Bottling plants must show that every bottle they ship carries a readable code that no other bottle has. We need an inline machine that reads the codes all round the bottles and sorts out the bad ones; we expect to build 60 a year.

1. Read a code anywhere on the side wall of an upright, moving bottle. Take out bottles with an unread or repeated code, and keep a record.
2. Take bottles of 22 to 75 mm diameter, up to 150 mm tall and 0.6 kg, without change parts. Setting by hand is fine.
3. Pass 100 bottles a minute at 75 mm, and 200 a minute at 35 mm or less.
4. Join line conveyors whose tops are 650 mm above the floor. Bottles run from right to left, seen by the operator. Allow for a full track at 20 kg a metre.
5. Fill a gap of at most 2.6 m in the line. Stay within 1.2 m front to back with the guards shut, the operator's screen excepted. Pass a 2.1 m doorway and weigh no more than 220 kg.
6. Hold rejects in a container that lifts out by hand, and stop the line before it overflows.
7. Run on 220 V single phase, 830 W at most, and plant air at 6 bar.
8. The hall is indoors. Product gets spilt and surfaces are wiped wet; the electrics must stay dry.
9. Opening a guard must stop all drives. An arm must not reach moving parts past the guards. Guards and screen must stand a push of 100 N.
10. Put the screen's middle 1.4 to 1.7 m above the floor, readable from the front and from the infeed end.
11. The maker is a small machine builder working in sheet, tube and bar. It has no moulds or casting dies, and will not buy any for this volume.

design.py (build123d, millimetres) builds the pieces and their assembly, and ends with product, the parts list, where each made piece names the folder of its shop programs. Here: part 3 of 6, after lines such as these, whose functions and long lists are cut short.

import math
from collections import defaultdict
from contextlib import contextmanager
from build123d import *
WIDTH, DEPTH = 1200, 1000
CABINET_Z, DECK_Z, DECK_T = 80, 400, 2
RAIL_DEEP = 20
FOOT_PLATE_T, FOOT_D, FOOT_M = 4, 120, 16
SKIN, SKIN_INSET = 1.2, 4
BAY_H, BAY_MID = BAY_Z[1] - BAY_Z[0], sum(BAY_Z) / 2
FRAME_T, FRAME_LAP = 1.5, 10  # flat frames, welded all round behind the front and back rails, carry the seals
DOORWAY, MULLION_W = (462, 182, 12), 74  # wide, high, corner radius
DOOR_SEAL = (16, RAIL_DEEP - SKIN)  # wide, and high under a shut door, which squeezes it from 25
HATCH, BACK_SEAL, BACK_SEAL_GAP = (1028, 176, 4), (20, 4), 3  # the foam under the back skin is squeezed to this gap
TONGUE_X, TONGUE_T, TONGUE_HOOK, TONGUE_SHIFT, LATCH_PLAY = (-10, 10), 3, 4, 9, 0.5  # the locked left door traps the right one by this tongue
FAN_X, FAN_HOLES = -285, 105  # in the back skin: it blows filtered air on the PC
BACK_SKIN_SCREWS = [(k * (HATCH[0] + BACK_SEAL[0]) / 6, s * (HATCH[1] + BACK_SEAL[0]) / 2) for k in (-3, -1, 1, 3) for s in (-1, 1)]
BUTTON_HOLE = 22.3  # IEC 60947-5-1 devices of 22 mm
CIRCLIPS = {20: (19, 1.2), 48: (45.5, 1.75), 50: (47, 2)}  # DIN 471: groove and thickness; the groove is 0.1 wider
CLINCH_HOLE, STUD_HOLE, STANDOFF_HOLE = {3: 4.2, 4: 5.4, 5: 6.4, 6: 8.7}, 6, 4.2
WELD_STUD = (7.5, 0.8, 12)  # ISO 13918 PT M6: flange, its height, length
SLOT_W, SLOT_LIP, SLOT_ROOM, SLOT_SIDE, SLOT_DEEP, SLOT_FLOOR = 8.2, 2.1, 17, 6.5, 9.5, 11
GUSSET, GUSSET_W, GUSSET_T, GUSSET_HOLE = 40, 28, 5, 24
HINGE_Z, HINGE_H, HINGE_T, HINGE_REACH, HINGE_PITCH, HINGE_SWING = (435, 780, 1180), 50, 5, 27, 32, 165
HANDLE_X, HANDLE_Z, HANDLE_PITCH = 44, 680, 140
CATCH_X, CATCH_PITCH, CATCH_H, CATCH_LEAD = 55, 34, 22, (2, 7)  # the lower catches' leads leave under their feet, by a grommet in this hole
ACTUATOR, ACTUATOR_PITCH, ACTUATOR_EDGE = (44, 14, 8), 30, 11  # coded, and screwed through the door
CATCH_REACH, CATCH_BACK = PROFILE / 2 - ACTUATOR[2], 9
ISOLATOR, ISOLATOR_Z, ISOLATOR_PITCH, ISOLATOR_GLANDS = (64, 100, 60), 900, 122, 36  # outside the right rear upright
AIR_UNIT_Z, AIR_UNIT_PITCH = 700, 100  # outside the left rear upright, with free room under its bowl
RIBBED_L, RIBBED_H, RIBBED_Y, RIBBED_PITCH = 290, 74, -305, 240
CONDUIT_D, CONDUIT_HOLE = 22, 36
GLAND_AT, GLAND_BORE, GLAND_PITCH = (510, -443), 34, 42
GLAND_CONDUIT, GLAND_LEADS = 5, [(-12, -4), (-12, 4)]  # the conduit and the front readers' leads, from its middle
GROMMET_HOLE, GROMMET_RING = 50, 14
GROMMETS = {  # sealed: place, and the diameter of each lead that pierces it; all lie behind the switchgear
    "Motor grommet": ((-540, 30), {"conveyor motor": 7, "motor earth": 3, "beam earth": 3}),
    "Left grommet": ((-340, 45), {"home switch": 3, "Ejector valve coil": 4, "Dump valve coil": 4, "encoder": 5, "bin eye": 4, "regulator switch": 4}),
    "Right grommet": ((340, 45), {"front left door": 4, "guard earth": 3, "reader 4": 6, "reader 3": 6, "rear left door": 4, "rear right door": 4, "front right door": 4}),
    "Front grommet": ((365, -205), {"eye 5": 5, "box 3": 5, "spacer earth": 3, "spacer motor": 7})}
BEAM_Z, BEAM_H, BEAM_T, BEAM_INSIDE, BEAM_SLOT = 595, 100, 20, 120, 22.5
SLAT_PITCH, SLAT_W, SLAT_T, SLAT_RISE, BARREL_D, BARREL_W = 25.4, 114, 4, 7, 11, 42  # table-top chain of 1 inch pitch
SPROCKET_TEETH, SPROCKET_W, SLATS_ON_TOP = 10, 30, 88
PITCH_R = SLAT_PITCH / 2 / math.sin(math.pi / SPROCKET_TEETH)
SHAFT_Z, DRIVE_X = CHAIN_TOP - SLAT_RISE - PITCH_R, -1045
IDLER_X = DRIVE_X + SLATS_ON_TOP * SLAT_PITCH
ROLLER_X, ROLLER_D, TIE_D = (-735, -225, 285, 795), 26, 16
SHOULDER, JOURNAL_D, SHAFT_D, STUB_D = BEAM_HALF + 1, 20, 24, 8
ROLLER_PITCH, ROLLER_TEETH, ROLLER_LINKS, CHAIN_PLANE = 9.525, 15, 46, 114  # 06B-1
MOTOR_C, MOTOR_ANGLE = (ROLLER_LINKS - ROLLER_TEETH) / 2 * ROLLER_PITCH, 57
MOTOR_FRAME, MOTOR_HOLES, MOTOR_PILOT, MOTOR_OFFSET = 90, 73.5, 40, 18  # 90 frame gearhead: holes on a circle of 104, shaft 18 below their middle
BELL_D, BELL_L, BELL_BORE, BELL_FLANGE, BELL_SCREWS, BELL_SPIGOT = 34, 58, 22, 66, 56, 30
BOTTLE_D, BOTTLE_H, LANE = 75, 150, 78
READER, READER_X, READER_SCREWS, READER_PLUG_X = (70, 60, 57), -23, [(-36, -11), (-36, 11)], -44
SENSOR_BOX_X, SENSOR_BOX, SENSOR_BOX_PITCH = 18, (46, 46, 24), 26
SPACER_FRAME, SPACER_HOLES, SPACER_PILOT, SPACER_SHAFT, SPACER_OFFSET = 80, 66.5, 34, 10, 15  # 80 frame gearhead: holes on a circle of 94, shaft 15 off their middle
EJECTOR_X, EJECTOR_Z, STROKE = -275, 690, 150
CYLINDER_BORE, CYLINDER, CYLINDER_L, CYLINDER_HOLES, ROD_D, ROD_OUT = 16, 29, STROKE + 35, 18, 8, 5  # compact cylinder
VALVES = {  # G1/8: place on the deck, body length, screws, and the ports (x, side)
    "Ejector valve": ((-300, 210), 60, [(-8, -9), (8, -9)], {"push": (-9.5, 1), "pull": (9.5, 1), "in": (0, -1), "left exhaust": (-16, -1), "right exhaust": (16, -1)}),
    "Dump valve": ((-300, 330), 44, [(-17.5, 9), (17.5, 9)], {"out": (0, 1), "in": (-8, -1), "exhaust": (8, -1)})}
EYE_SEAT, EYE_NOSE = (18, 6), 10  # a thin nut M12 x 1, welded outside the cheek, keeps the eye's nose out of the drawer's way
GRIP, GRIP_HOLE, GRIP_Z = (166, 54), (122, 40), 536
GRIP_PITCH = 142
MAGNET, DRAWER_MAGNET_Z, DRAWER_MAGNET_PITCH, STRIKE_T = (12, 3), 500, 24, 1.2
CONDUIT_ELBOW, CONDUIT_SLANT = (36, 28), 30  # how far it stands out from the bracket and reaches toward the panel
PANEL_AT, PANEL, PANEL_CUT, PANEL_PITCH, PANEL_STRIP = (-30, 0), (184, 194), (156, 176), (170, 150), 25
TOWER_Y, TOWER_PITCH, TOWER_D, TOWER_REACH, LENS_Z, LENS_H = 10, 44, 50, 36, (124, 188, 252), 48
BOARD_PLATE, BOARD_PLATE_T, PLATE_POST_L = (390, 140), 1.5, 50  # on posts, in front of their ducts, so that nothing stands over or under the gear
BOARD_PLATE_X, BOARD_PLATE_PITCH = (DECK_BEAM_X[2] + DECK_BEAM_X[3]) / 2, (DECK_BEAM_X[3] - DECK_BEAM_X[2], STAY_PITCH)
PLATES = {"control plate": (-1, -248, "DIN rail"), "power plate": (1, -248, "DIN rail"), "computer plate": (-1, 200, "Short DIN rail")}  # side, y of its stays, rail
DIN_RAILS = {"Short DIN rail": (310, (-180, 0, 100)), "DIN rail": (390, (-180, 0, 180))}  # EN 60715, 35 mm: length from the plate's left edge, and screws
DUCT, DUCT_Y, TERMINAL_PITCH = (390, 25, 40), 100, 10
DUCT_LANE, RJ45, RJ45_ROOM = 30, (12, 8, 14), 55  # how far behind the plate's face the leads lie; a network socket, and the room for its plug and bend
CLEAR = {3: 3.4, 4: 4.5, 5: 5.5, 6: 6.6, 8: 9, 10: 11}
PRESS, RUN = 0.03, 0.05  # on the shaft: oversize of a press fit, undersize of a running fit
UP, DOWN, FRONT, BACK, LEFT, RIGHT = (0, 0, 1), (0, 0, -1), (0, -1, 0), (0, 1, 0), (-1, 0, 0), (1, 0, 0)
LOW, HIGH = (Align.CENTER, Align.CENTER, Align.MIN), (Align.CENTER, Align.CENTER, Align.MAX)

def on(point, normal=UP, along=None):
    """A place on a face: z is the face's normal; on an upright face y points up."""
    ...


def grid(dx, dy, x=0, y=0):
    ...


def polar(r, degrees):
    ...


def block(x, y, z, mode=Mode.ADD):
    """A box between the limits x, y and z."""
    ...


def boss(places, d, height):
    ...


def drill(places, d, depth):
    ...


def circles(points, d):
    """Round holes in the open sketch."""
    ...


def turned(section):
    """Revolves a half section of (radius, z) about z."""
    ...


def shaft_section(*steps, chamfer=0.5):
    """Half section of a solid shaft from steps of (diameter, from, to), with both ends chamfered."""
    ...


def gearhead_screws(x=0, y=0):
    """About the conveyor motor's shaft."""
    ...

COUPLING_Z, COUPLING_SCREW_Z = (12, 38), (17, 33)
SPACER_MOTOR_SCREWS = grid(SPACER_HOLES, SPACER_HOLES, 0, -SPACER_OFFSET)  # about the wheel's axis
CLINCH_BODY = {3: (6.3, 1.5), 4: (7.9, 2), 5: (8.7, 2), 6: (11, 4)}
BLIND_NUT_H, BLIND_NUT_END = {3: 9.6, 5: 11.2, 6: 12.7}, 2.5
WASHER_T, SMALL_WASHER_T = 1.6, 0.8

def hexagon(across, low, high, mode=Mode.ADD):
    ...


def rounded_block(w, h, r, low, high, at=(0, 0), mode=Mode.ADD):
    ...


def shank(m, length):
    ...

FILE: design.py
def make_wing_screw():
    with BuildPart() as screw:
        turned([*shank(5, 10), (2.5, 0), (5.5, 0), (4.5, 6.5), (0, 6.5)])
        with BuildSketch(Plane.XZ):
            Polygon((-4, 1), (4, 1), (11.5, 5.5), (6, 11), (0, 5), (-6, 11), (-11.5, 5.5), align=None)
            with Locations((-8.7, 8.7), (8.7, 8.7)):
                Circle(4.3)
        extrude(amount=1.2, both=True)
    return screw.part


def make_nut(m, across, high):
    with BuildPart() as nut:
        hexagon(across, 0, high)
        drill([(0, 0, high)], m, high)
    return nut.part


def make_ring(bore, outside, high):
    with BuildPart() as ring:
        boss([(0, 0, 0)], outside, high)
        drill([(0, 0, high)], bore, high)
    return ring.part


def make_hammer_nut(m):
    """Its shoulders lie on z = 0, and the slot runs along x."""
    with BuildPart() as nut:
        for length, high in ((16, -4.2), (7.8, 1.6)):
            with BuildSketch() as plan:
                Rectangle(7.8, length)
                fillet([v for v in plan.vertices() if v.X * v.Y > 0], 3.5)
            extrude(amount=high)
        drill([(0, 0, 2)], m, 7)
    return nut.part


def make_slot_nut():
    """M8; its shoulders lie on z = 0, and the slot runs along x."""
    half = [(3.9, 1.6), (3.9, 0), (7.5, 0), (7.5, -4), (5.5, -6.5)]
    with BuildPart() as nut:
        with BuildSketch(Plane.YZ):
            Polygon(*half, *[(-y, z) for y, z in half[::-1]], align=None)
        extrude(amount=15, both=True)
        drill([(0, 0, 2)], 8, 9)
    return nut.part


def make_lock_nut():
    with BuildPart() as nut:
        hexagon(8, 0, 4.7)
        boss([(0, 0, 4.7)], 7.5, 1.5)
        drill([(0, 0, 6.2)], 5, 6.2)
    return nut.part


def make_clinch_nut(m):
    outside, high = CLINCH_BODY[m]
    with BuildPart() as nut:
        turned([(m / 2, -0.9), (CLINCH_HOLE[m] / 2, -0.9), (CLINCH_HOLE[m] / 2, 0), (outside / 2, 0), (outside / 2, high), (m / 2, high)])
    return nut.part


def make_blind_nut(m):
    (outside, flange_h), high, barrel = CLINCH_BODY[m], BLIND_NUT_H[m], m / 2 + 1.2
    with BuildPart() as nut:
        turned([(0, -0.9), (CLINCH_HOLE[m] / 2, -0.9), (CLINCH_HOLE[m] / 2, 0), (outside / 2, 0), (outside / 2, flange_h), (barrel, flange_h), (barrel, high), (0, high)])
        drill([on((0, 0, -0.9), DOWN)], m, high + 0.9 - BLIND_NUT_END)
    return nut.part


def make_disc(d, high):
    with BuildPart() as disc:
        boss([(0, 0, 0)], d, high)
    return disc.part


def make_weld_stud():
    d, high, length = WELD_STUD
    with BuildPart() as stud:
        turned([(0, 0), (d / 2, 0), (d / 2, high), (3, high), (3, high + length), (0, high + length)])
    return stud.part


LUG_HOLE = 6.4  # hole in the ring
LUG_B = 12  # ring's outer diameter
LUG_T = 0.8  # ring thickness
LUG_F = 11  # from the stud's axis to the sleeve
LUG_H = 10.5  # sleeve length
LUG_BARREL = 4.0  # barrel's outer diameter; its bore is BARREL - 2 T
LUG_BARRELL = 4.8  # barrel length
LUG_SLEEVE = 4.9  # sleeve diameter before crimping


def make_lug_terminal():
    with BuildPart() as terminal:
        with BuildSketch():
            Circle(LUG_B / 2)
            with Locations((LUG_F / 2 - 0.1, 0)):
                Rectangle(LUG_F - 0.2, 0.85 * LUG_BARREL)  # the neck, which runs into the barrel
            Circle(LUG_HOLE / 2, mode=Mode.SUBTRACT)
        extrude(amount=LUG_T)
        with BuildSketch(Plane.YZ.offset(LUG_F - 0.8)):
            with Locations((0, LUG_BARREL / 2)):
                Circle(LUG_BARREL / 2)
                Circle(LUG_BARREL / 2 - LUG_T, mode=Mode.SUBTRACT)
        extrude(amount=LUG_BARRELL)
    return terminal.part


def make_lug_sleeve():
    with BuildPart() as sleeve:
        with BuildSketch(Plane.YZ.offset(LUG_F)):
            with Locations((0, LUG_BARREL / 2)):
                Circle(LUG_SLEEVE / 2)
                Circle(LUG_BARREL / 2 + 0.03, mode=Mode.SUBTRACT)
        extrude(amount=LUG_H)
        fillet(sleeve.edges().filter_by(GeomType.CIRCLE).group_by(Axis.X)[-1].sort_by(SortBy.RADIUS)[-1], 0.2)
    return sleeve.part


BRASS_D = 6  # thread, major diameter
BRASS_L = 16  # length with the tip
BRASS_PITCH = 1  # thread pitch, coarse
BRASS_KEY = 3  # hexagon socket, across flats
BRASS_SOCKET = 3.5  # socket depth
BRASS_TIP = 2.9  # tip diameter
BRASS_OUT = 1.4  # how far the tip stands out
BRASS_IN = 1.4  # how deep the tip sits in the screw


def make_brass_screw():
    up = (Align.CENTER, Align.CENTER, Align.MIN)
    with BuildPart() as screw:
        with Locations((0, 0, BRASS_OUT)):
            Cylinder(BRASS_D / 2, BRASS_L - BRASS_OUT, align=up)
        chamfer(screw.edges().filter_by(GeomType.CIRCLE), 0.6 * BRASS_PITCH)
        with Locations((0, 0, BRASS_OUT)):
            Cylinder(BRASS_TIP / 2, BRASS_IN, align=up, mode=Mode.SUBTRACT)
        with BuildSketch(Plane.XY.offset(BRASS_L)):
            RegularPolygon(BRASS_KEY / 2, 6, major_radius=False)
        extrude(amount=-BRASS_SOCKET, mode=Mode.SUBTRACT)
    return screw.part


def make_brass_tip():
    with BuildPart() as tip:
        Cylinder(BRASS_TIP / 2, BRASS_OUT + BRASS_IN, align=(Align.CENTER, Align.CENTER, Align.MIN))
        chamfer(tip.edges().sort_by(Axis.Z)[0], 0.08 * BRASS_TIP)
    return tip.part


def make_hexagon_post(m, across, length):
    with BuildPart() as post:
        hexagon(across, 0, length)
        boss([(0, 0, -1.5 * m)], m, 1.5 * m)
        drill([(0, 0, length)], m, 10)
    return post.part


def make_dowel(d, length):
    with BuildPart() as dowel:
        turned(shaft_section((d, 0, length), chamfer=d / 10))
    return dowel.part


def make_key(w, h, length, _):
    with BuildPart() as key:
        with BuildSketch():
            SlotOverall(length, w)
        extrude(amount=h)
    return key.part


def make_circlip(d):
    r, t = CIRCLIPS[d][0] / 2, CIRCLIPS[d][1]
    wide = 1.2 + r / 10
    with BuildPart() as clip:
        with BuildSketch():
            with Locations((0, wide / 4)):
                Circle(r + wide)
            with Locations(*[(s * 4, -r - wide / 2) for s in (-1, 1)]):
                Circle(wide + 0.4)
                Circle(1, mode=Mode.SUBTRACT)
            Circle(r, mode=Mode.SUBTRACT)
            Rectangle(3.6, 2 * r, align=(Align.CENTER, Align.MAX), mode=Mode.SUBTRACT)
        extrude(amount=t)
    return clip.part


SOFT_BITE = 0.25


def barbs(stem, crest, deep, count):
    """Half section of a barbed stem, from its tip up to z = 0."""
    pitch = deep / (count + 0.5)
    return [p for k in range(count) for p in ((stem, k * pitch - deep), (crest, (k + 0.55) * pitch - deep), (crest, (k + 0.85) * pitch - deep), (stem, (k + 0.85) * pitch - deep))] + [(stem, 0)]


def make_end_plug(outside, seat, proud, deep, bite=PRESS):
    """A cap on z = 0, with a hollow, barbed stem. Hard barbs are drawn as they lie in the bore, soft ones into it."""
    with BuildPart() as plug:
        turned([(0, 0), (seat / 2 - 2.6, 0), (seat / 2 - 2.6, -deep), *barbs(seat / 2 - 1, seat / 2 + bite, deep, 3), (outside / 2, 0), (outside / 2, proud - 1), (outside / 2 - 1, proud), (0, proud)])
    return plug.part


def make_screw_cover():
    with BuildPart() as cover:
        turned([(0, -6), *barbs(4.3, 4.75 + SOFT_BITE, 6, 2)[:-1], (4.3, -1.2), (4.7, -1.2), (4.7, 0), (0, 0)])
    return cover.part


# ---------------------------------------------------------------- bought fittings

FOOT_H, FOOT_STUD = 24, 104
LOCK_GRIP, LOCK_CAM = RAIL_DEEP + FRAME_T, 25
GROMMET_LIP = 1.5
KNUCKLE_D, KNUCKLE_H, LEAF_L = 10, 20, 38
CATCH_FOOT, CONDUIT_FLANGE, CLIP_Z = 4, (75, 6, 30), 4


def make_foot_base():
    with BuildPart() as base:
        turned([(0, 0), (FOOT_D / 2, 0), (FOOT_D / 2, 6), (FOOT_D / 2 - 4, 9), (20, FOOT_H - 4), (15, FOOT_H), (8, FOOT_H), (8, 12), (0, 12)])
    return base.part


def make_foot_stud():
    with BuildPart() as stud:
        boss([(0, 0, 12)], FOOT_M, FOOT_H + FOOT_STUD - 12)
        hexagon(19, FOOT_H + 2, FOOT_H + 14)
    return stud.part


def make_lock_barrel():
    with BuildPart() as barrel:
        turned([(6.55, -LOCK_GRIP), (9.5, -LOCK_GRIP), (9.5, 0), (13.5, 0), (13.5, 1.5), (12, 3), (6.55, 3)])
        for s in (-1, 1):
            block((-10, 10), (s * 8, s * 10), (-LOCK_GRIP, 0), Mode.SUBTRACT)
    return barrel.part


def make_lock_plug():
    with BuildPart() as plug:
        boss([(0, 0, -LOCK_GRIP - 5.5)], 13, LOCK_GRIP + 8.5)
        rounded_block(LOCK_CAM + 8, 16, 3, -LOCK_GRIP - LATCH_PLAY - 2, -LOCK_GRIP - LATCH_PLAY, (LOCK_CAM / 2 - 4, 0))
        block((-1.1, 1.1), (-4, 4), (-12, 3), Mode.SUBTRACT)
    return plug.part


def seal_ring(opening, wide, high):
    """A seal that lies round this opening."""
    w, h, r = opening
    with BuildSketch() as ring:
        RectangleRounded(w + 2 * wide, h + 2 * wide, r + wide)
        RectangleRounded(w, h, r, mode=Mode.SUBTRACT)
    extrude(ring.sketch, high)


def make_door_seal():
    with BuildPart() as seal:
        seal_ring(DOORWAY, DOOR_SEAL[0], DOOR_SEAL[1] + SOFT_BITE)
        fillet(seal.edges().group_by(Axis.Z)[-1], DOOR_SEAL[0] / 4)
    return seal.part


def make_back_seal():
    with BuildPart() as seal:
        seal_ring(HATCH, *BACK_SEAL)
        drill([(*p, BACK_SEAL[1]) for p in BACK_SKIN_SCREWS], CLEAR[5], BACK_SEAL[1])
    return seal.part


def make_strike_plate():
    with BuildPart() as plate:
        rounded_block(40, 14, 2, 0, STRIKE_T)
    return plate.part


ACTUATOR_THREADS = [on((s * ACTUATOR_PITCH / 2, 0, 0), DOWN) for s in (-1, 1)]


def make_door_actuator():
    with BuildPart() as actuator:
        rounded_block(*ACTUATOR[:2], 2, 0, ACTUATOR[2])
        drill(ACTUATOR_THREADS, 4, ACTUATOR[2] - 1)
    return actuator.part


def make_switching_catch():
    """It stands on z = 0 with its screws on the x axis; the door comes from -y."""
    with BuildPart() as catch:
        block((-24, 24), (-CATCH_REACH, CATCH_BACK), (0, CATCH_FOOT))
        block((-24, 24), (-CATCH_REACH, -7), (0, CATCH_H))
        fillet(catch.edges().filter_by(Axis.Y).group_by(Axis.Z)[-1], 2)
        drill([(s * CATCH_PITCH / 2, 0, CATCH_FOOT) for s in (-1, 1)], CLEAR[5], CATCH_FOOT)
        drill([on((0, CATCH_LEAD[0], 0), DOWN)], CATCH_LEAD[1] + 2 * GROMMET_LIP + 1, GROMMET_LIP - 0.3)  # where the lead leaves; it presses the grommet on the deck
    return catch.part


def make_gusset():
    """The corner lies along y; the legs run along x and z."""
    with BuildPart() as gusset:
        with BuildSketch(Plane.XZ):
            Polygon((0, 0), (GUSSET, 0), (GUSSET, GUSSET_T), (GUSSET_T, GUSSET), (0, GUSSET), align=None)
        extrude(amount=GUSSET_W / 2, both=True)
        block((GUSSET_T, GUSSET), (3 - GUSSET_W / 2, GUSSET_W / 2 - 3), (GUSSET_T, GUSSET), Mode.SUBTRACT)
        holes = [on((GUSSET_HOLE, 0, 0), DOWN), on((0, 0, GUSSET_HOLE), LEFT)]
        drill(holes, CLEAR[6], GUSSET_T)
    return gusset.part

def hinge_leaf(way):
    """The pin is z; the leaf lies on y = -HINGE_T and runs along x, times way."""
    with BuildSketch(Plane(on((way * LEAF_L / 2, 0, 0), FRONT))) as plate:
        RectangleRounded(LEAF_L, HINGE_H, 5)
    extrude(plate.sketch, HINGE_T)
    drill([on((way * HINGE_REACH, 0, s * HINGE_PITCH / 2), BACK) for s in (-1, 1)], CLEAR[5], HINGE_T)


def make_fixed_leaf():
    with BuildPart() as leaf:
        hinge_leaf(-1)
        Cylinder(KNUCKLE_D / 2 + 0.2, HINGE_H, mode=Mode.SUBTRACT)
        with BuildSketch():
            Circle(KNUCKLE_D / 2)
            Polygon((0, 0), polar(10, HINGE_SWING), (-12, 0), (-12, -4), align=None)  # the lug that stops the door
        extrude(amount=KNUCKLE_H / 2, both=True)
        Cylinder(2.5, HINGE_H)
    return leaf.part


def make_door_leaf():
    with BuildPart() as leaf:
        hinge_leaf(1)
        Cylinder(KNUCKLE_D / 2, HINGE_H)
        Cylinder(KNUCKLE_D / 2 + 0.2, KNUCKLE_H + 0.1, mode=Mode.SUBTRACT)
        Cylinder(2.55, HINGE_H, mode=Mode.SUBTRACT)
    return leaf.part


def make_bridge_handle():
    with BuildPart() as handle:
        rounded_block(22, HANDLE_PITCH + 20, 4, 0, 40)
        with BuildSketch(Plane.YZ):
            RectangleRounded(HANDLE_PITCH - 20, 56, 12)
        extrude(amount=12, both=True, mode=Mode.SUBTRACT)
        drill([on((0, s * HANDLE_PITCH / 2, 0), DOWN) for s in (-1, 1)], 5, 10)
    return handle.part


def make_edge_trim():
    """In the ribbed plate's own coordinates."""
    with BuildPart() as trim:
        rounded_block(34, 16, 3, 3, RIBBED_H + 2, (-RIBBED_L / 2 - 2, -19.5))
        block((-RIBBED_L / 2, 0), (-23, -16), (0, RIBBED_H), Mode.SUBTRACT)
    return trim.part


def make_pocket_grip():
    with BuildPart() as grip:
        with BuildSketch():
            SlotOverall(*GRIP)
            circles([(s * GRIP_PITCH / 2, 0) for s in (-1, 1)], CLEAR[4])
        extrude(amount=4)
        fillet(grip.faces().sort_by(Axis.Z)[-1].outer_wire().edges(), 3)
        with BuildSketch():
            SlotOverall(GRIP_HOLE[0] - 0.6, GRIP_HOLE[1] - 0.6)
        extrude(amount=-20)
        with BuildSketch(Plane.XY.offset(4)):
            SlotOverall(GRIP_HOLE[0] - 5, GRIP_HOLE[1] - 5)
        extrude(amount=-22, mode=Mode.SUBTRACT)
    return grip.part


def make_clamping_lever():
    with BuildPart() as lever:
        for x, z, w, h in ((0, 18, 11.5, 9), (19, 22.5, 10, 8), (41, 31, 12, 8), (63, 35.3, 12.5, 7.4)):
            with BuildSketch(Plane(on((x, 0, z), RIGHT))):
                Ellipse(w / 2, h / 2)
        loft()
        turned([*shank(8, 40), (4, 0), (6.5, 0), (6.5, 6), (9.25, 6), (8.2, 24.5), (6.7, 26), (0, 26)])
    return lever.part


def grommet_holes(name):
    """Where each lead pierces it, from its middle."""
    leads = GROMMETS[name][1]
    return {lead: polar(GROMMET_RING, 360 * (k + 0.5) / len(leads)) for k, lead in enumerate(leads)}


def make_grommet(name):
    """Its membrane is closed but for the leads, each of which it grips all round."""
    r = GROMMET_HOLE / 2
    with BuildPart() as grommet:
        turned([(0, 0), (r - 3, 0), (r - 3, -DECK_T - 2), (r + 1, -DECK_T - 2), (r + 2, -DECK_T), (r, -DECK_T), (r, 0), (r + 3.5, 0), (r + 3.5, 1.5), (r + 1, 3), (0, 3)])
        for lead, at in grommet_holes(name).items():
            drill([(*at, 3)], GROMMETS[name][1][lead], 3)
    return grommet.part


def make_small_grommet(hole, sheet, leads):
    """It lies on z = 0, and grips each lead (x, diameter) all round."""
    r, low = hole / 2, -sheet - GROMMET_LIP
    with BuildPart() as grommet:
        turned([(0, low), (r + 0.5, low), (r + GROMMET_LIP, -sheet), (r, -sheet), (r, 0), (r + GROMMET_LIP, 0), (r + GROMMET_LIP, GROMMET_LIP), (0, GROMMET_LIP)])
        for x, d in leads:
            drill([(x, 0, GROMMET_LIP)], d, GROMMET_LIP - low)
    return grommet.part


def make_conduit_flange():
    d, t, high = CONDUIT_FLANGE
    with BuildPart() as fitting:
        turned([(GLAND_BORE / 2, 0), (d / 2, 0), (d / 2, t - 1), (d / 2 - 1, t), (23, t), (21, high - 1), (20, high), (0, high), (0, high - 12), (GLAND_BORE / 2, high - 12)])
        drill([(GLAND_CONDUIT, 0, high)], CONDUIT_D, 12)
        drill([(x, y, high) for x, y in GLAND_LEADS], 6, 12)
        drill([(x, y, t) for x, y in grid(GLAND_PITCH, GLAND_PITCH)], CLEAR[5], t)
    return fitting.part


def make_fitting(thread, thread_l, across, high, bore):
    """A cable gland or push-in fitting: its thread points to -z."""
    with BuildPart() as fitting:
        turned([(0, -thread_l), (thread / 2, -thread_l), (thread / 2, 0), (across / 2 - 0.5, 0), (across / 2 - 0.5, high - 3), (across / 2 - 2.5, high), (0, high)])
        hexagon(across, 0, high / 3)
        drill([(0, 0, high)], bore, high + thread_l)
    return fitting.part


MAINS_D = 39.5  # largest diameter
MAINS_NOSE = 36.8  # diameter of the part that enters the socket
MAINS_DEEP = 17.5  # how far it enters the socket's recess
MAINS_PIN = 4.8  # pin diameter
MAINS_PIN_L = 19  # pin length
MAINS_APART = 19  # pins, centre to centre
MAINS_EARTH_Y = 10  # hole for a French socket's earth pin, from the middle
MAINS_SLOT = 9  # width of the two channels for the socket's earth clips
MAINS_FLOOR = 15.2  # floor of those channels, from the middle; CEE 7/17 has them deep enough to take a French earth pin too
MAINS_STRIPS = 2  # earth contact strips
MAINS_BODY = 38  # length of the body behind its face
MAINS_GRIP = [22, 15]  # width and thickness at the cord's end
MAINS_SLEEVE = 24  # length of the bend relief
MAINS_RINGS = 5  # ribs of the bend relief
MAINS_SCREW = 0  # recess of the screw in the face, 0 if moulded
MAINS_CORD = 8.4  # cord diameter (rewireable: the hole for it)
MAINS_SHOWN = 60


def make_mains_plug():
    top = MAINS_BODY + MAINS_SLEEVE
    with BuildPart() as plug:
        with BuildSketch():
            Circle(MAINS_NOSE / 2)
            with Locations((-MAINS_NOSE / 2, 0), (MAINS_NOSE / 2, 0)):
                Rectangle(5, 5.4, mode=Mode.SUBTRACT)  # grooves for the socket's guide ribs
            with Locations((0, MAINS_FLOOR + 10), (0, -MAINS_FLOOR - 10)):
                Rectangle(MAINS_SLOT, 20, mode=Mode.SUBTRACT)  # channels for its earth clips
        extrude(amount=MAINS_DEEP)
        with Locations((0, MAINS_EARTH_Y, 8)):
            Cylinder(2.6, 16, mode=Mode.SUBTRACT)  # takes a French socket's earth pin
        with Locations((0, 0, MAINS_DEEP + 2)):
            Cylinder(MAINS_D / 2, 4)
        with BuildSketch(Plane.XY.offset(MAINS_DEEP + 4)):
            Circle(MAINS_D / 2)
        with BuildSketch(Plane.XY.offset(MAINS_BODY)):
            RectangleRounded(*MAINS_GRIP, 6)
        loft()
        with Locations((0, 0, MAINS_BODY + MAINS_SLEEVE / 2)):
            Cylinder(MAINS_CORD / 2 + 1, MAINS_SLEEVE)
        for k in range(MAINS_RINGS):
            with Locations((0, 0, MAINS_BODY + (k + 0.5) * MAINS_SLEEVE / MAINS_RINGS)):
                Cylinder(MAINS_CORD / 2 + 3 - 0.3 * k, 0.6 * MAINS_SLEEVE / MAINS_RINGS)
        with Locations((0, 0, top - 6)):
            Cylinder(MAINS_CORD / 2, 12, mode=Mode.SUBTRACT)
        if MAINS_SHOWN:
            with Locations((0, 0, top - 12)):
                Cylinder(MAINS_CORD / 2, MAINS_SHOWN + 12, align=(Align.CENTER, Align.CENTER, Align.MIN))
        if MAINS_SCREW:
            with Locations((0, 0, 1.5)):
                Cylinder(MAINS_SCREW / 2, 3, mode=Mode.SUBTRACT)
            with Locations((0, 0, 2.2)):
                Cylinder(MAINS_SCREW / 2 - 0.5, 2)
            with Locations((0, 0, 1.5)):
                Box(MAINS_SCREW - 1, 1, 0.8, mode=Mode.SUBTRACT)
    return plug.part


def make_mains_contacts():
    with BuildPart() as contacts:
        with Locations((-MAINS_APART / 2, 0, -MAINS_PIN_L / 2), (MAINS_APART / 2, 0, -MAINS_PIN_L / 2)):
            Cylinder(MAINS_PIN / 2, MAINS_PIN_L)
        fillet(contacts.edges().group_by(Axis.Z)[0], MAINS_PIN * 0.35)
        for side in (-1, 1)[:MAINS_STRIPS]:  # earth strips, in the channels
            with Locations((0, side * (MAINS_FLOOR + 0.4), MAINS_DEEP / 2 + 0.5)):
                Box(5, 0.8, MAINS_DEEP - 1)
    return contacts.part


def make_conduit_elbow():
    """Its thread points to -z, and the conduit leaves along x."""
    high, reach = CONDUIT_ELBOW
    with BuildPart() as elbow:
        turned([(0, -10), (10, -10), (10, 0), (12.5, 0), (12.5, high + 10), (9, high + 15), (0, high + 15)])
        hexagon(24, 0, 7)
        boss([on((0, 0, high), RIGHT)], CONDUIT_D + 2, reach)
        drill([on((0, 0, -10), DOWN)], 16, high + 19)
        drill([on((reach, 0, high), RIGHT)], CONDUIT_D, 12)
        drill([on((reach, 0, high), RIGHT)], 15, reach)
    return elbow.part


def make_cable_clip():
    """It sticks on z = 0; the cables run through it along x."""
    with BuildPart() as clip:
        rounded_block(20, 20, 2, 0, 1)
        block((-4, 4), (-6.5, 6.5), (1, 9))
        block((-4, 4), (-5, 5), (1, 7.5), Mode.SUBTRACT)
    return clip.part


def make_cable_tag():
    """A marker sleeve along x, with its flag hanging down."""
    with BuildPart() as tag:
        block((-22, 22), (-0.4, 0.4), (-36, 0))
        Cylinder(3.6, 44, rotation=(0, 90, 0))
        Cylinder(3, 44, rotation=(0, 90, 0), mode=Mode.SUBTRACT)
    return tag.part


BOTTLE_NECK = 118


def make_bottle():
    r = BOTTLE_D / 2
    with BuildPart() as bottle:
        with BuildSketch(Plane.XZ) as half:
            Polygon((0, 0), (r, 0), (r, 102), (19, 113), (19, BOTTLE_H - 2), (0, BOTTLE_H - 2), align=None)
            low, shoulder = half.vertices().group_by(Axis.X)[-1].sort_by(Axis.Y)
            fillet(low, 7)
            fillet(half.vertices().sort_by_distance(shoulder)[0], 16)
            Polygon((0, 1), (r - 7, 1), (r - 1, 7), (r - 1, 94), (r - 7, 104), (18, 112), (18, BOTTLE_H), (0, BOTTLE_H), align=None, mode=Mode.SUBTRACT)
        revolve(axis=Axis.Z)
    return bottle.part


def make_bottle_cap():
    with BuildPart() as cap:
        turned([(19, BOTTLE_NECK), (22.5, BOTTLE_NECK), (22, BOTTLE_H - 1.5), (20.5, BOTTLE_H), (0, BOTTLE_H), (0, BOTTLE_H - 2), (19, BOTTLE_H - 2)])
    return cap.part


# ---------------------------------------------------------------- bought drives

ROLLER_R = ROLLER_PITCH / 2 / math.sin(math.pi / ROLLER_TEETH)
HUB_SCREW_Z, MOTOR_SHAFT, GEARHEAD_L, MOTOR_L = 12.5, 15, 60, 135
SPACER_MOTOR_L, ENCODER_D, ENCODER_L, ENCODER_SHAFT = 135, 38, 42, 6


def links(pins):
    """The middle and slant of each link of a closed chain."""
    return [Location(((x + u) / 2, (y + v) / 2), math.degrees(math.atan2(v - y, u - x))) for (x, y), (u, v) in zip(pins, pins[1:] + pins[:1])]


def make_slat_chain():
    """From the drive shaft's axis; the return run is lifted on to the rollers."""
    span, wrap = IDLER_X - DRIVE_X, [polar(PITCH_R, 90 - k * 360 / SPROCKET_TEETH) for k in range(SPROCKET_TEETH // 2)]
    lift = BEAM_Z - BEAM_SLOT + ROLLER_D / 2 + SLAT_RISE - SHAFT_Z + PITCH_R
    first, last = ROLLER_X[0] - DRIVE_X - 2 * SLAT_PITCH, IDLER_X - ROLLER_X[-1] - 2 * SLAT_PITCH
    run = [k * SLAT_PITCH for k in range(SLATS_ON_TOP)]
    pins = [(x, PITCH_R) for x in run] + [(span + x, z) for x, z in wrap]
    pins += [(span - x, lift * min(1, x / last, (span - x) / first) - PITCH_R) for x in run] + [(-x, -z) for x, z in wrap]
    with BuildPart() as slat:
        block((0.5 - SLAT_PITCH / 2, SLAT_PITCH / 2 - 0.5), (SLAT_RISE - SLAT_T, SLAT_RISE), (-SLAT_W / 2, SLAT_W / 2))
        eyes = [(-SLAT_PITCH / 2, 0, 0, BARREL_W / 2), *[(SLAT_PITCH / 2, 0, s * 3 * BARREL_W / 8, BARREL_W / 4) for s in (-1, 1)]]
        for x, y, z, w in eyes:
            with Locations((-x, y, z)):
                Cylinder(BARREL_D / 2 + 0.3, w, mode=Mode.SUBTRACT)
            with Locations((x, y, z)):
                Cylinder(BARREL_D / 2, w)
    return Part(Compound([slat.solid().moved(Rot(90, 0, 0) * place) for place in links(pins)]).wrapped)


def make_roller_chain():
    half = ROLLER_LINKS // 2
    run = MOTOR_C / ROLLER_PITCH
    pins = [(k * ROLLER_PITCH, ROLLER_R) for k in range(half) if k < run]
    pins += [(MOTOR_C + x, y) for x, y in (polar(ROLLER_R, 90 - (k - run) * 360 / ROLLER_TEETH) for k in range(len(pins), half))]
    pins += [(MOTOR_C - x, -y) for x, y in pins]
    solids = []
    for first, (z, d) in enumerate(((3.55, 6.35), (4.95, 3.28))):  # inner links with rollers, outer links with pins
        with BuildPart() as link:
            with BuildSketch(Plane.XY.offset(z), Plane.XY.offset(-z)):
                SlotCenterToCenter(ROLLER_PITCH, 8.26)
            extrude(amount=0.65, both=True)
            with GridLocations(ROLLER_PITCH, 0, 2, 1):
                Cylinder(d / 2, 2 * z + 2 * first)
                if not first:
                    Cylinder(1.7, 4 * z, mode=Mode.SUBTRACT)
        solids += [link.solid().moved(place) for place in links(pins)[first::2]]
    return Part(Compound(solids).wrapped)


def make_chain_sprocket(bore, key):
    """A tooth gap and the keyway point along x."""
    with BuildPart() as sprocket:
        with BuildSketch():
            Circle(49.7 / 2)
            with PolarLocations(ROLLER_R, ROLLER_TEETH):
                Circle(3.22, mode=Mode.SUBTRACT)
                Polygon((-1.2, -3), (4, -5.1), (4, 5.1), (-1.2, 3), align=None, mode=Mode.SUBTRACT)
        extrude(amount=2.65, both=True)
        boss([(0, 0, 0)], 34, 22.35)
        drill([(0, 0, 25)], bore, 30)
        block((0, bore / 2 + key / 2 - 0.2), (-key / 2, key / 2), (-3, 25), Mode.SUBTRACT)
        drill([on((17, 0, HUB_SCREW_Z), RIGHT)], 6, 17)
    return sprocket.part


def make_gearmotor_case():
    """The mounting face is z = 0 and the shaft is the z axis; the terminal box lies toward -x."""
    r = MOTOR_FRAME / 2 - 1
    with BuildPart() as motor:
        rounded_block(MOTOR_FRAME, MOTOR_FRAME, 8, -GEARHEAD_L, 0)
        turned([(0, -MOTOR_L), (r - 6, -MOTOR_L), (r, 6 - MOTOR_L), (r, 24 - MOTOR_L), (r - 1.5, 24 - MOTOR_L), (r - 1.5, -GEARHEAD_L), (0, -GEARHEAD_L)])
        rounded_block(50, 54, 5, -GEARHEAD_L - 50, -GEARHEAD_L - 4, (-55, 0))
        drill([on((0, 0, -MOTOR_L), DOWN)], 44, 1.5)
    with BuildPart() as case:
        with Locations((0, MOTOR_OFFSET)):
            add(motor.part)
        boss([(0, 0, 0)], MOTOR_PILOT, 4)
        drill([(0, 0, 4)], MOTOR_SHAFT + 0.1, 44)
        drill([(x, y, 0) for x, y in gearhead_screws()], 6, 16)
    return case.part


def make_gearmotor_shaft():
    with BuildPart() as shaft:
        turned(shaft_section((MOTOR_SHAFT, -39.9, 40)))
        block((0, MOTOR_SHAFT / 2 + 2), (-2.5, 2.5), (16, 38))  # its key
    return shaft.part


def make_spacer_motor_case():
    """It stands on z = 0, with its shaft downward."""
    with BuildPart() as case:
        rounded_block(SPACER_FRAME, SPACER_FRAME, 8, 0, SPACER_MOTOR_L, (0, -SPACER_OFFSET))
        chamfer(case.edges().group_by(Axis.Z)[-1], 2)
        boss([(0, 0, -3)], SPACER_PILOT, 3)
        drill([on((0, 0, -3), DOWN)], SPACER_SHAFT + 0.1, 33)
        drill([on((x, y, 0), DOWN) for x, y in SPACER_MOTOR_SCREWS], 5, 12)
    return case.part


def make_spacer_motor_cap():
    with BuildPart() as cap:
        turned([(0, 0), (32, 0), (32, 16), (26, 22), (0, 22)])
    return cap.part


def make_spacer_motor_shaft():
    with BuildPart() as shaft:
        turned(shaft_section((SPACER_SHAFT, -35, 29.9)))
        block((SPACER_SHAFT / 2 - 1, SPACER_SHAFT), (-5, 5), (-35, -10), Mode.SUBTRACT)
    return shaft.part


def make_encoder_body():
    with BuildPart() as body:
        turned([(ENCODER_SHAFT / 2 + 0.05, -10), (BELL_BORE / 2, -10), (BELL_BORE / 2, 0), (ENCODER_D / 2, 0), (ENCODER_D / 2, ENCODER_L - 3), (ENCODER_D / 2 - 3, ENCODER_L), (0, ENCODER_L), (0, 10), (ENCODER_SHAFT / 2 + 0.05, 10)])
    return body.part


def make_encoder_cap():
    with BuildPart() as cap:
        turned([(0, 0), (11, 0), (11, 6), (8, 9), (0, 9)])
    return cap.part


def make_encoder_shaft():
    with BuildPart() as shaft:
        turned(shaft_section((ENCODER_SHAFT, -30, 9.9)))
    return shaft.part


def make_shaft_coupling():
    low, high = COUPLING_Z
    with BuildPart() as coupling:
        turned([(STUB_D / 2, low), (9.5, low), (9.5, high), (ENCODER_SHAFT / 2, high), (ENCODER_SHAFT / 2, low + 13), (STUB_D / 2, low + 13)])
        drill([on((0, -9.5, z), FRONT) for z in COUPLING_SCREW_Z], 4, 9.5)
    return coupling.part


G18, PORT_Z, PISTON_T = 9.73, (7, CYLINDER_L - 7), 10


CYLINDER_THREADS = [on((x, y, z), way) for z, way in ((0, DOWN), (CYLINDER_L, UP)) for x, y in grid(CYLINDER_HOLES, CYLINDER_HOLES)]
CYLINDER_PORTS = [on((0, -CYLINDER / 2, z), FRONT) for z in PORT_Z]
SWITCH_GROOVE, HOME_SWITCH_Z = 4, (CYLINDER_L - 28, CYLINDER_L - 2)  # beside the piston when the rod is drawn in


def make_cylinder_body():
    """The front face is z = 0; the ports face -y."""
    with BuildPart() as body:
        rounded_block(CYLINDER, CYLINDER, 3, 0, CYLINDER_L)
        drill([on((0, 0, 0), DOWN)], ROD_D + 0.1, 20)
        drill([(0, 0, CYLINDER_L - 10)], CYLINDER_BORE, STROKE + PISTON_T)
        drill(CYLINDER_THREADS, 4, 12)
        drill(CYLINDER_PORTS, 5, 5)
        block((CYLINDER / 2 - SWITCH_GROOVE, CYLINDER), (-SWITCH_GROOVE / 2, SWITCH_GROOVE / 2), (0, CYLINDER_L), Mode.SUBTRACT)
    return body.part


def make_home_switch():  # clamped in the cylinder's groove
    with BuildPart() as switch:
        block((CYLINDER / 2 - SWITCH_GROOVE, CYLINDER / 2 + SWITCH_GROOVE), (-SWITCH_GROOVE / 2, SWITCH_GROOVE / 2), HOME_SWITCH_Z)
    return switch.part


def make_cylinder_rod():
    back, r = CYLINDER_L - 10, CYLINDER_BORE / 2 - 0.05
    with BuildPart() as rod:
        turned([(0, -ROD_OUT), (ROD_D / 2, -ROD_OUT), (ROD_D / 2, back - PISTON_T), (r, back - PISTON_T), (r, back), (0, back)])
        drill([on((0, 0, -ROD_OUT), DOWN)], 4, 10)
    return rod.part


VALVE_T = 18


def valve_ports(name):
    return {port: on((x, side * 13.5, VALVE_T / 2), (0, side, 0)) for port, (x, side) in VALVES[name][3].items()}


def make_valve(name):
    """It lies on its side, with the coil and its plug toward +x."""
    _, length, holes, _ = VALVES[name]
    with BuildPart() as valve:
        rounded_block(length + 17, 27, 2, 0, VALVE_T, (3.5, 0))
        rounded_block(26, 52, 2, 0.5, VALVE_T - 0.5, (length / 2 + 24.5, 12.5))
        boss([on((length / 2 + 37.5, 27.5, VALVE_T / 2), RIGHT)], 13, 8)
        drill([(x, y, VALVE_T) for x, y in holes], 3.3, VALVE_T)
        drill(valve_ports(name).values(), G18, 8)
    return valve.part


MODULE, PORT_AXIS = 40, 30  # the service unit's blocks, and its ports' distance from the panel
BOWL_THREAD, KNOB_SPINDLE = (30, 8), (10, 5)  # diameter, length
SERVICE_UNIT = "air filter regulator with lockable venting shut-off and 24 V pressure switch, 6 mm push-in, 10 bar"
INLET_X, REGULATOR_X, SWITCH_X, OUTLET_X = -27, 42, 80, 110
AIR_INLET, SWITCH_LEAD = (INLET_X, -26, PORT_AXIS), (SWITCH_X + 14, 42, PORT_AXIS)
BOWL_MOUTH, SHUT_OFF_SEAT = on((REGULATOR_X, -MODULE / 2, PORT_AXIS), FRONT), on((0, MODULE / 2, PORT_AXIS), BACK)


def make_regulator():
    """Shut-off valve, filter regulator and pressure switch in a row along x, on a bracket that lies on z = 0; y points up."""
    low, high = PORT_AXIS - MODULE / 2, PORT_AXIS + MODULE / 2
    with BuildPart() as unit:
        rounded_block(30, AIR_UNIT_PITCH + 18, 4, 0, 5)
        rounded_block(30, MODULE, 4, 0, low)
        for x in (0, REGULATOR_X):
            rounded_block(MODULE, MODULE, 4, low, high, (x, 0))
        rounded_block(28, 70, 3, low + 5, high - 5, (SWITCH_X, 20))
        boss([on((0, 0, PORT_AXIS), RIGHT)], 24, SWITCH_X)
        boss([on((INLET_X - 7, 0, PORT_AXIS), RIGHT)], 14, OUTLET_X - INLET_X + 7)
        boss([on(AIR_INLET, BACK)], 13, -AIR_INLET[1])
        boss([on((0, -MODULE / 2, PORT_AXIS), FRONT)], 12, 16)  # silencer of the shut-off's vent
        boss([on((REGULATOR_X, MODULE / 2, PORT_AXIS), BACK)], 28, 40)  # knob
        boss([(REGULATOR_X, 0, high)], 38, 16)  # gauge
        boss([SHUT_OFF_SEAT], *KNOB_SPINDLE)
        drill([BOWL_MOUTH], BOWL_THREAD[0], BOWL_THREAD[1] + 3)
        drill([on(AIR_INLET, FRONT)], 6, -AIR_INLET[1])
        drill([on((OUTLET_X, 0, PORT_AXIS), RIGHT)], 5, OUTLET_X - INLET_X + 4)
        drill([(0, s * AIR_UNIT_PITCH / 2, 5) for s in (-1, 1)], CLEAR[5], 5)
    return unit.part


def make_filter_bowl():
    """It hangs from z = 0 by its thread, with its drain at the bottom."""
    r, high = BOWL_THREAD[0] / 2, BOWL_THREAD[1]
    with BuildPart() as bowl:
        turned([(0, -74), (4, -74), (4, -62), (11, -61), (r + 2, -52), (r + 2, 0), (r, 0), (r, high), (r - 3, high), (r - 3, -2), (r - 1, -4), (r - 1, -51), (10, -58), (0, -59)])
    return bowl.part


# ---------------------------------------------------------------- bought sensors and switchgear

EYE_L, PLUG_L, SHANK_FLATS = 26, 40, 18
TOWER_FOOT_Z, TOWER_TOP = 72, LENS_Z[-1] + LENS_H + 20
DIN_H, FAN, FAN_T, FILTER_T = 7.5, 120, 25, 12
BEZEL_T, GLASS, PANEL_DEEP = 7, (176, 124), 36
DIN_UNITS = {  # plate, x on it, and width, length and height; the warm ones have 50 or more above and below, and 28 or more to a neighbour
    "PLC": ("control plate", -128, (130, 90, 75)), "Safety relay": ("control plate", -19, (45, 100, 115)),
    "Safety terminals": ("control plate", 58, (66, 70, 55)), "Terminal row": ("control plate", 153, (80, 50, 45)),
    "Circuit breaker": ("power plate", -175, (36, 85, 70)), "Mains filter": ("power plate", -130, (45, 90, 60)), "Contactor": ("power plate", -80, (45, 80, 85)),
    "Speed controller": ("power plate", -16, (60, 100, 80)), "Inverter": ("power plate", 84, (72, 142, 130)), "Earth terminals": ("power plate", 171, (45, 50, 45)),
    "Power supply": ("computer plate", -120, (40, 125, 113)), "Industrial PC": ("computer plate", -15, (60, 130, 130)), "Network switch": ("computer plate", 85, (45, 120, 90))}
NETWORK_SOCKETS = {"PLC": [(-45, 18)], "Industrial PC": [(0, 30)], "Network switch": [(s * 9, 27 - 18 * k) for k in range(4) for s in (-1, 1)]}  # RJ45, on their fronts


def make_reader_body():
    """It hangs from z = 0 and looks along x."""
    length, w, high = READER
    with BuildPart() as reader:
        with BuildSketch(Plane(on((READER_X, 0, -high / 2), RIGHT))):
            RectangleRounded(w, high, 12)
        extrude(amount=length / 2, both=True)
        fillet(reader.edges().group_by(Axis.X)[0], 4)
        front = on((READER_X + length / 2, 0, -high / 2), RIGHT)
        boss([front], 50, 8)
        drill([front * Pos(0, 0, 8)], 44, 2)
        drill([on((READER_X - length / 2, y, z - high / 2), LEFT) for y, z in grid(30, 26)], 5, 2)
        drill([(x, y, 0) for x, y in READER_SCREWS], 4, 8)
        drill([on((READER_PLUG_X, 0, -high), DOWN)], 12, 9)
    return reader.part


def make_sensor_plug():
    with BuildPart() as plug:
        turned([(0, -8), (6, -8), (6, 0), (7.5, 0), (7.5, 14), (6.5, 14), (6.5, 26), (4, PLUG_L), (0, PLUG_L)])
    return plug.part


def make_photo_eye():
    with BuildPart() as eye:
        rounded_block(16, 20, 2, 0, EYE_L)
        boss([(0, 0, -EYE_NOSE)], 12, EYE_NOSE)
        drill([on((0, 0, -EYE_NOSE), DOWN)], 9, 1)
    return eye.part


def make_sensor_box():
    """It hangs by its tab from the screws on the x axis."""
    w, high, deep = SENSOR_BOX
    with BuildPart() as box:
        rounded_block(w, 28, 3, 0, 4, (0, -6))
        rounded_block(w, high, 4, 0, deep, (0, -8 - high / 2))
        rounded_block(14, 26, 2, deep - 3, deep, (0, -8 - high / 2), Mode.SUBTRACT)
        drill([(s * SENSOR_BOX_PITCH / 2, 0, 4) for s in (-1, 1)], CLEAR[5], 4)
    return box.part


def make_panel_body():
    with BuildPart() as panel:
        rounded_block(*PANEL, 4, 0, BEZEL_T)
        chamfer(panel.edges().group_by(Axis.Z)[-1], 1.5)
        rounded_block(GLASS[0] + 2, GLASS[1] + 2, 2, BEZEL_T - 2, BEZEL_T, mode=Mode.SUBTRACT)
        for s in (-1, 1):  # a sunk strip above and below the glass
            rounded_block(GLASS[0] - 2, PANEL_STRIP, 1, BEZEL_T - 0.8, BEZEL_T, (0, s * (GLASS[1] + PANEL[1]) / 4), Mode.SUBTRACT)
        rounded_block(PANEL_CUT[0] - 1, PANEL_CUT[1] - 1, 3, -PANEL_DEEP, 0)
        drill([on((x, y, 0), DOWN) for x, y in grid(*PANEL_PITCH)], 4, 5.5)
    return panel.part


def make_glass_bed():
    with BuildPart() as bed:
        rounded_block(*GLASS, 1, BEZEL_T - 2, BEZEL_T - 1.5)
        rounded_block(GLASS[0] - 10, GLASS[1] - 10, 1, 0, BEZEL_T, mode=Mode.SUBTRACT)
    return bed.part


def make_panel_glass():
    with BuildPart() as glass:
        rounded_block(*GLASS, 1, BEZEL_T - 1.5, BEZEL_T - 0.3)
    return glass.part


def make_operator():
    """The collar of a 22 mm device, on the panel's face."""
    with BuildPart() as operator:
        turned([(0, -14), (11, -14), (11, 0), (15, 0), (15, 9), (13.5, 11), (0, 11)])
        for s in (-1, 1):
            block((-11, 11), (s * SHANK_FLATS / 2, s * 11), (-14, -11), Mode.SUBTRACT)
    return operator.part


def make_mushroom():
    with BuildPart() as head:
        turned([(0, 11), (10, 11), (10, 20), (20, 22), (20, 34), (17, 38), (9, 40), (0, 40)])
    return head.part


def make_button_cap():
    with BuildPart() as cap:
        turned([(0, 11), (11.5, 11), (11.5, 14), (10, 15), (0, 15.5)])
    return cap.part


def make_switch_knob():
    with BuildPart() as knob:
        boss([(0, 0, 11)], 40, 5)
        rounded_block(12, 48, 5, 16, 34)
    return knob.part


ISOLATOR_OUTLETS = [on((s * ISOLATOR_GLANDS / 2, -ISOLATOR[1] / 2, ISOLATOR[2] / 2), FRONT) for s in (-1, 1)]


def make_isolator_case():
    """It lies on z = 0, with its two glands downward."""
    w, high, deep = ISOLATOR
    with BuildPart() as case:
        rounded_block(30, ISOLATOR_PITCH + 18, 4, 0, 5)
        rounded_block(w, high, 6, 0, deep)
        boss(ISOLATOR_OUTLETS, 22, 24)
        drill([gland * Pos(0, 0, 24) for gland in ISOLATOR_OUTLETS], MAINS_CORD, 24)
        drill([(0, 0, deep)], 22, 14)
        drill([(0, s * ISOLATOR_PITCH / 2, 5) for s in (-1, 1)], CLEAR[5], 5)
    return case.part


def make_shut_off_head():
    with BuildPart() as head:
        boss([(0, 0, 0)], 30, 6)
        rounded_block(8, 30, 3, 6, 18)
        drill([on((0, 0, 0), DOWN)], *KNOB_SPINDLE)
        drill([on((4, 6, 12), RIGHT)], 7, 8)  # for a padlock
    return head.part


def make_contact_block(w, h):
    with BuildPart() as contacts:
        rounded_block(w, h, 2, -48, -11)
        with BuildSketch(Plane.XY.offset(-11)):  # it latches on the flats of the collar's shank
            Circle(11)
            Rectangle(22, SHANK_FLATS, mode=Mode.INTERSECT)
        extrude(amount=-3, mode=Mode.SUBTRACT)
        drill([on((x, y, -48), DOWN) for x, y in grid(w / 2, h - 14)], 5.5, 2)
    return contacts.part


def make_stop_legend():
    """A shroud round the button's collar."""
    with BuildPart() as legend:
        with BuildSketch():
            RectangleRounded(60, 64, 12)
        extrude(amount=14, taper=15)
        drill([(0, 0, 14)], 34, 13)
        drill([(0, 0, 1)], BUTTON_HOLE, 1)
    return legend.part


def make_tower_body():
    """The bracket lies on x = 0."""
    with BuildPart() as tower:
        with BuildSketch(Plane.XZ) as cheek:
            Polygon((0, -34), (TOWER_REACH + 22, -8), (TOWER_REACH + 22, 16), (0, 40), align=None)
            fillet(cheek.vertices().group_by(Axis.X)[-1], 14)
        extrude(amount=17, both=True)
        boss([(TOWER_REACH, 0, 0)], 22, TOWER_FOOT_Z)
        boss([on((TOWER_REACH + 4, s * 17, 4), (0, s, 0)) for s in (-1, 1)], 10, 2.5)  # head and nut of the screw that it folds on
        boss([(TOWER_REACH, 0, TOWER_FOOT_Z)], TOWER_D, TOWER_TOP - TOWER_FOOT_Z)
        fillet(tower.edges().group_by(Axis.Z)[-1], 5)
        with BuildSketch(*[Plane.XY.offset(z) for z in LENS_Z]):
            with Locations((TOWER_REACH, 0)):
                Circle(TOWER_D / 2 + 1)
                Circle(TOWER_D / 2 - 3, mode=Mode.SUBTRACT)
        extrude(amount=LENS_H, mode=Mode.SUBTRACT)
        drill([on((0, 0, s * TOWER_PITCH / 2), LEFT) for s in (-1, 1)], 5, 10)
    return tower.part


def make_din_rail(name):
    """In the electrical plate's coordinates."""
    length, holes = DIN_RAILS[name]
    with BuildPart() as rail:
        with BuildSketch(Plane.YZ.offset(-BOARD_PLATE[0] / 2)):
            half = [(13.5, 0), (13.5, DIN_H - 1), (17.5, DIN_H - 1), (17.5, DIN_H), (12.5, DIN_H), (12.5, 1)]
            Polygon(*half, *[(-y, z) for y, z in half[::-1]], align=None)
        extrude(amount=length, dir=RIGHT)
        drill([(x, 0, 1) for x in holes], CLEAR[4], 1)
    return rail.part


def make_wire_duct():
    length, w, high = DUCT
    with BuildPart() as duct:
        block((-length / 2, length / 2), (-w / 2, w / 2), (0, high))
        block((-length / 2, length / 2), (2 - w / 2, w / 2 - 2), (2, high), Mode.SUBTRACT)
        with Locations((0, 0, 8)):
            with GridLocations(TERMINAL_PITCH, 0, length // TERMINAL_PITCH, 1):
                Box(7.4, w, high, align=LOW, mode=Mode.SUBTRACT)
        drill([(s * BOARD_PLATE_PITCH[0] / 2, 0, 2) for s in (-1, 1)], CLEAR[4], 2)
    return duct.part


def terminal_row(w):
    count = min(int(w // 11), 8)
    return [(k - (count - 1) / 2) * TERMINAL_PITCH for k in range(count)]


def make_din_unit(name):
    """It clips round the lips of a rail that runs along x; the wires enter from above and below, and their screws lie on the two shoulders."""
    w, length, high = DIN_UNITS[name][2]
    with BuildPart() as unit:
        block((-w / 2, w / 2), (-length / 2, length / 2), (3, high - 12))
        rounded_block(w - 1, length - 30, 2, high - 12, high)
        block((-w, w), (-17.5, 17.5), (DIN_H - 1, DIN_H), Mode.SUBTRACT)
        block((-w, w), (-17, 17), (0, DIN_H), Mode.SUBTRACT)
        block((-w, w), (-21, -19), (0, 20), Mode.SUBTRACT)
        block((-w, w), (-17.5, -16), (DIN_H - 1, 20), Mode.SUBTRACT)  # frees the latch
        drill([(x, s * (length / 2 - 7), high - 12) for x in terminal_row(w) for s in (-1, 1)], 5, 3)
        for at in NETWORK_SOCKETS.get(name, ()):
            rounded_block(*RJ45[:2], 0.5, high - RJ45[2], high, at, Mode.SUBTRACT)
    return unit.part


def make_fan():
    with BuildPart() as fan:
        rounded_block(FAN, FAN, 6, 0, FAN_T)
        drill([on((x, y, 0), DOWN) for x, y in grid(FAN_HOLES, FAN_HOLES)], 4, 10)
        drill([(0, 0, FAN_T)], FAN - 5, FAN_T)
        boss([(0, 0, 0)], 44, FAN_T)
        with Locations((0, 0, FAN_T - 3)):
            with PolarLocations(40, 4):
                Box(39, 5, 3, align=LOW)
        with PolarLocations(37, 7):
            with Locations(Location((0, 0, 11), (35, 0, 0))):
                Box(36, 24, 1.2)
    return fan.part


def make_air_filter():
    with BuildPart() as mat:
        rounded_block(FAN, FAN, 6, 0, FILTER_T)
        for low in (0, FILTER_T - 3):  # the mat lies between
            rounded_block(FAN - 26, FAN - 26, 4, low, low + 3, mode=Mode.SUBTRACT)
        with Locations((0, 0, FILTER_T - 3)):  # louvres
            with GridLocations(0, 11, 1, 8):
                Box(FAN - 26, 3, 3, align=LOW)
        drill([(x, y, FILTER_T) for x, y in grid(FAN_HOLES, FAN_HOLES)], CLEAR[4], FILTER_T)
    return mat.part


# ---------------------------------------------------------------- putting together

# Set screws, guide arms, jack screws, the pusher's screw and the screws of the drives go in with medium thread-locker.

PLACES, BODIES, ENDS = defaultdict(list), defaultdict(list), {}
JOINS, JOINTS, STOPS, COUPLES, CABLES = [], [], [], [], []
STEPS, FRAMES, OWNERS, DETOURS = [[]], [Location()], ["frame"], [[]]
HERE = Location()


def point(x=0, y=0, z=0, place=HERE):
    return [round(c, 3) for c in (FRAMES[-1] * place * Pos(x, y, z)).position]


def heading(way, place=HERE):
    return [round(c, 5) for c in (FRAMES[-1] * place * Pos(*way)).position - (FRAMES[-1] * place).position]


@contextmanager
def within(frame=HERE, body=None):
    """What is put inside is placed in this frame and moves with this body."""
    FRAMES.append(FRAMES[-1] * frame)
    OWNERS.append(body or OWNERS[-1])
    yield
    FRAMES.pop()
    OWNERS.pop()


@contextmanager
def group(name, way, travel):
    """What is put inside is built on the bench, and then fitted as one."""
    STEPS.append([])
    yield
    steps = STEPS.pop()
    STEPS[-1].append({"group": name, "steps": steps})
    step(["@" + name], way, travel)


@contextmanager
def reached_by(*moves):
    """What is put inside lies behind other pieces; these moves lead on from its seat to the open."""
    DETOURS.append([heading(move) for move in moves])
    yield
    DETOURS.pop()


def add_step(names, way, travel, **more):
    moves = {"path": [[round(c * travel, 3) for c in way], *DETOURS[-1]]} if DETOURS[-1] else {"from": list(way), "travel": travel}
    STEPS[-1].append({"put": names, **moves, **more})
    return names


def copy(name, place=HERE, body=None):
    PLACES[name].append(FRAMES[-1] * place)
    BODIES[body or OWNERS[-1]].append(f"{name}-{len(PLACES[name])}")
    return f"{name}-{len(PLACES[name])}"


def step(names, way=UP, travel=60):
    return add_step(names, heading(way), travel)


def put(name, place=HERE, way=UP, travel=60, body=None):
    return step([copy(name, place, body)], way, travel)[0]


def put_all(name, places, way=UP, travel=60):
    return step([copy(name, place) for place in places], way, travel)


def fasten(name, places, travel=30):
    """Each copy comes along its own z; those that come the same way go in one step."""
    lots, names = defaultdict(list), []
    for place in places:
        names.append(copy(name, place))
        lots[tuple(heading(UP, place))].append(names[-1])
    for way, lot in lots.items():
        add_step(lot, way, travel)
    return names


def screws(kind, m, length, places, lift=0, travel=None):
    return fasten(f"{kind} screw M{m}x{length}", [place * Pos(0, 0, lift) for place in places], travel or length + 2)


def set_screws(m, length, tips, travel=None):
    return screws("Set", m, length, tips, length, travel)


def slot_nuts(m, faces):
    """Hammer nuts under places on a profile's face, whose x runs along the slot."""
    for face in faces:
        turn = {"at": point(place=face), "axis": heading(UP, face), "angle": 90}
        add_step([copy(f"Hammer nut M{m}", face * Pos(0, 0, -SLOT_LIP))], turn["axis"], 10, turn=turn)

def spots(points, z=0):
    return [Pos(x, y, z) for x, y in points]


def join(how, first, *others):
    JOINS.extend([first, other, how] for other in others)


def joint(name, kind, axis, limits=None, ends=(), parent=None, **more):
    """The body of this name moves on the present one, about or along an axis through the present frame's origin."""
    JOINTS.append({"name": name, "type": kind, "on": parent or OWNERS[-1], "moves": name, "at": point(), "axis": heading(axis), **({"range": limits} if limits else {}), **more})
    STOPS.extend({"joint": name, "at": at, "between": pair} for at, pair in zip(limits or (), ends) if pair)


def terminal(name, at, way, lead=30, *onward):
    """Where a cable ends, how far it runs straight from there, and the corners that it always takes next."""
    start = Vector(point(*at))
    knots = [start, start + Vector(heading(way)).normalized() * lead, *[Vector(point(*corner)) for corner in onward]]
    ENDS[name] = [(OWNERS[-1], knot) for knot in knots]


def earth_lug(name, z):
    """A ring terminal between a plain and a spring washer; gives the height of the last one's top."""
    put("Washer M6", Pos(0, 0, z), UP, 15)
    with within(Pos(0, 0, z + WASHER_T)):
        step([copy("Ring terminal"), copy("Terminal sleeve")], UP, 15)
        put("Spring washer M6", Pos(0, 0, LUG_T), UP, 15)
        terminal(name, (LUG_F + LUG_H, 0, LUG_BARREL / 2), RIGHT)
    return z + LUG_T + 2 * WASHER_T


def earth_nut(name, z):
    """On a stud at the present frame's origin; the wire leaves along x."""
    put("Nut M6", Pos(0, 0, earth_lug(name, z)), UP, 15)


def slot_earth(name, face):
    """The teeth of the hammer nut cut through the anodising."""
    with within(face):
        slot_nuts(6, [HERE])
        screws("Button", 6, 12, [HERE], earth_lug(name, 0))


def stick_clips(profile, normal, along, points):
    join("glue", profile, *fasten("Cable clip", [on(at, normal, along) for at in points], 10))


def copies(name, piece):
    return [place * piece for place in PLACES[name]]


# ---------------------------------------------------------------- cabinet

SIDES = (-1, 1)
CORNERS = [(i, j) for j in SIDES for i in SIDES]


def clinch(sheet, m, points, underside, kind="Clinch"):
    join("press", sheet, *fasten(f"{kind} nut M{m}", [on((*p, underside), DOWN) for p in points]))


def side_skin(side):
    return on((side * (WIDTH / 2 - SKIN_INSET - SKIN), 0, BAY_MID), (side, 0, 0))


def frame_face(side):
    return on((0, side * (DEPTH / 2 - RAIL_DEEP), BAY_MID), (0, side, 0))


def stay_face(plate):
    """Between the two stays of this plate; z points to the nearer opening."""
    side, y, _ = PLATES[plate]
    return on((side * BOARD_PLATE_X, y, BAY_MID), FRONT if y < 0 else BACK)
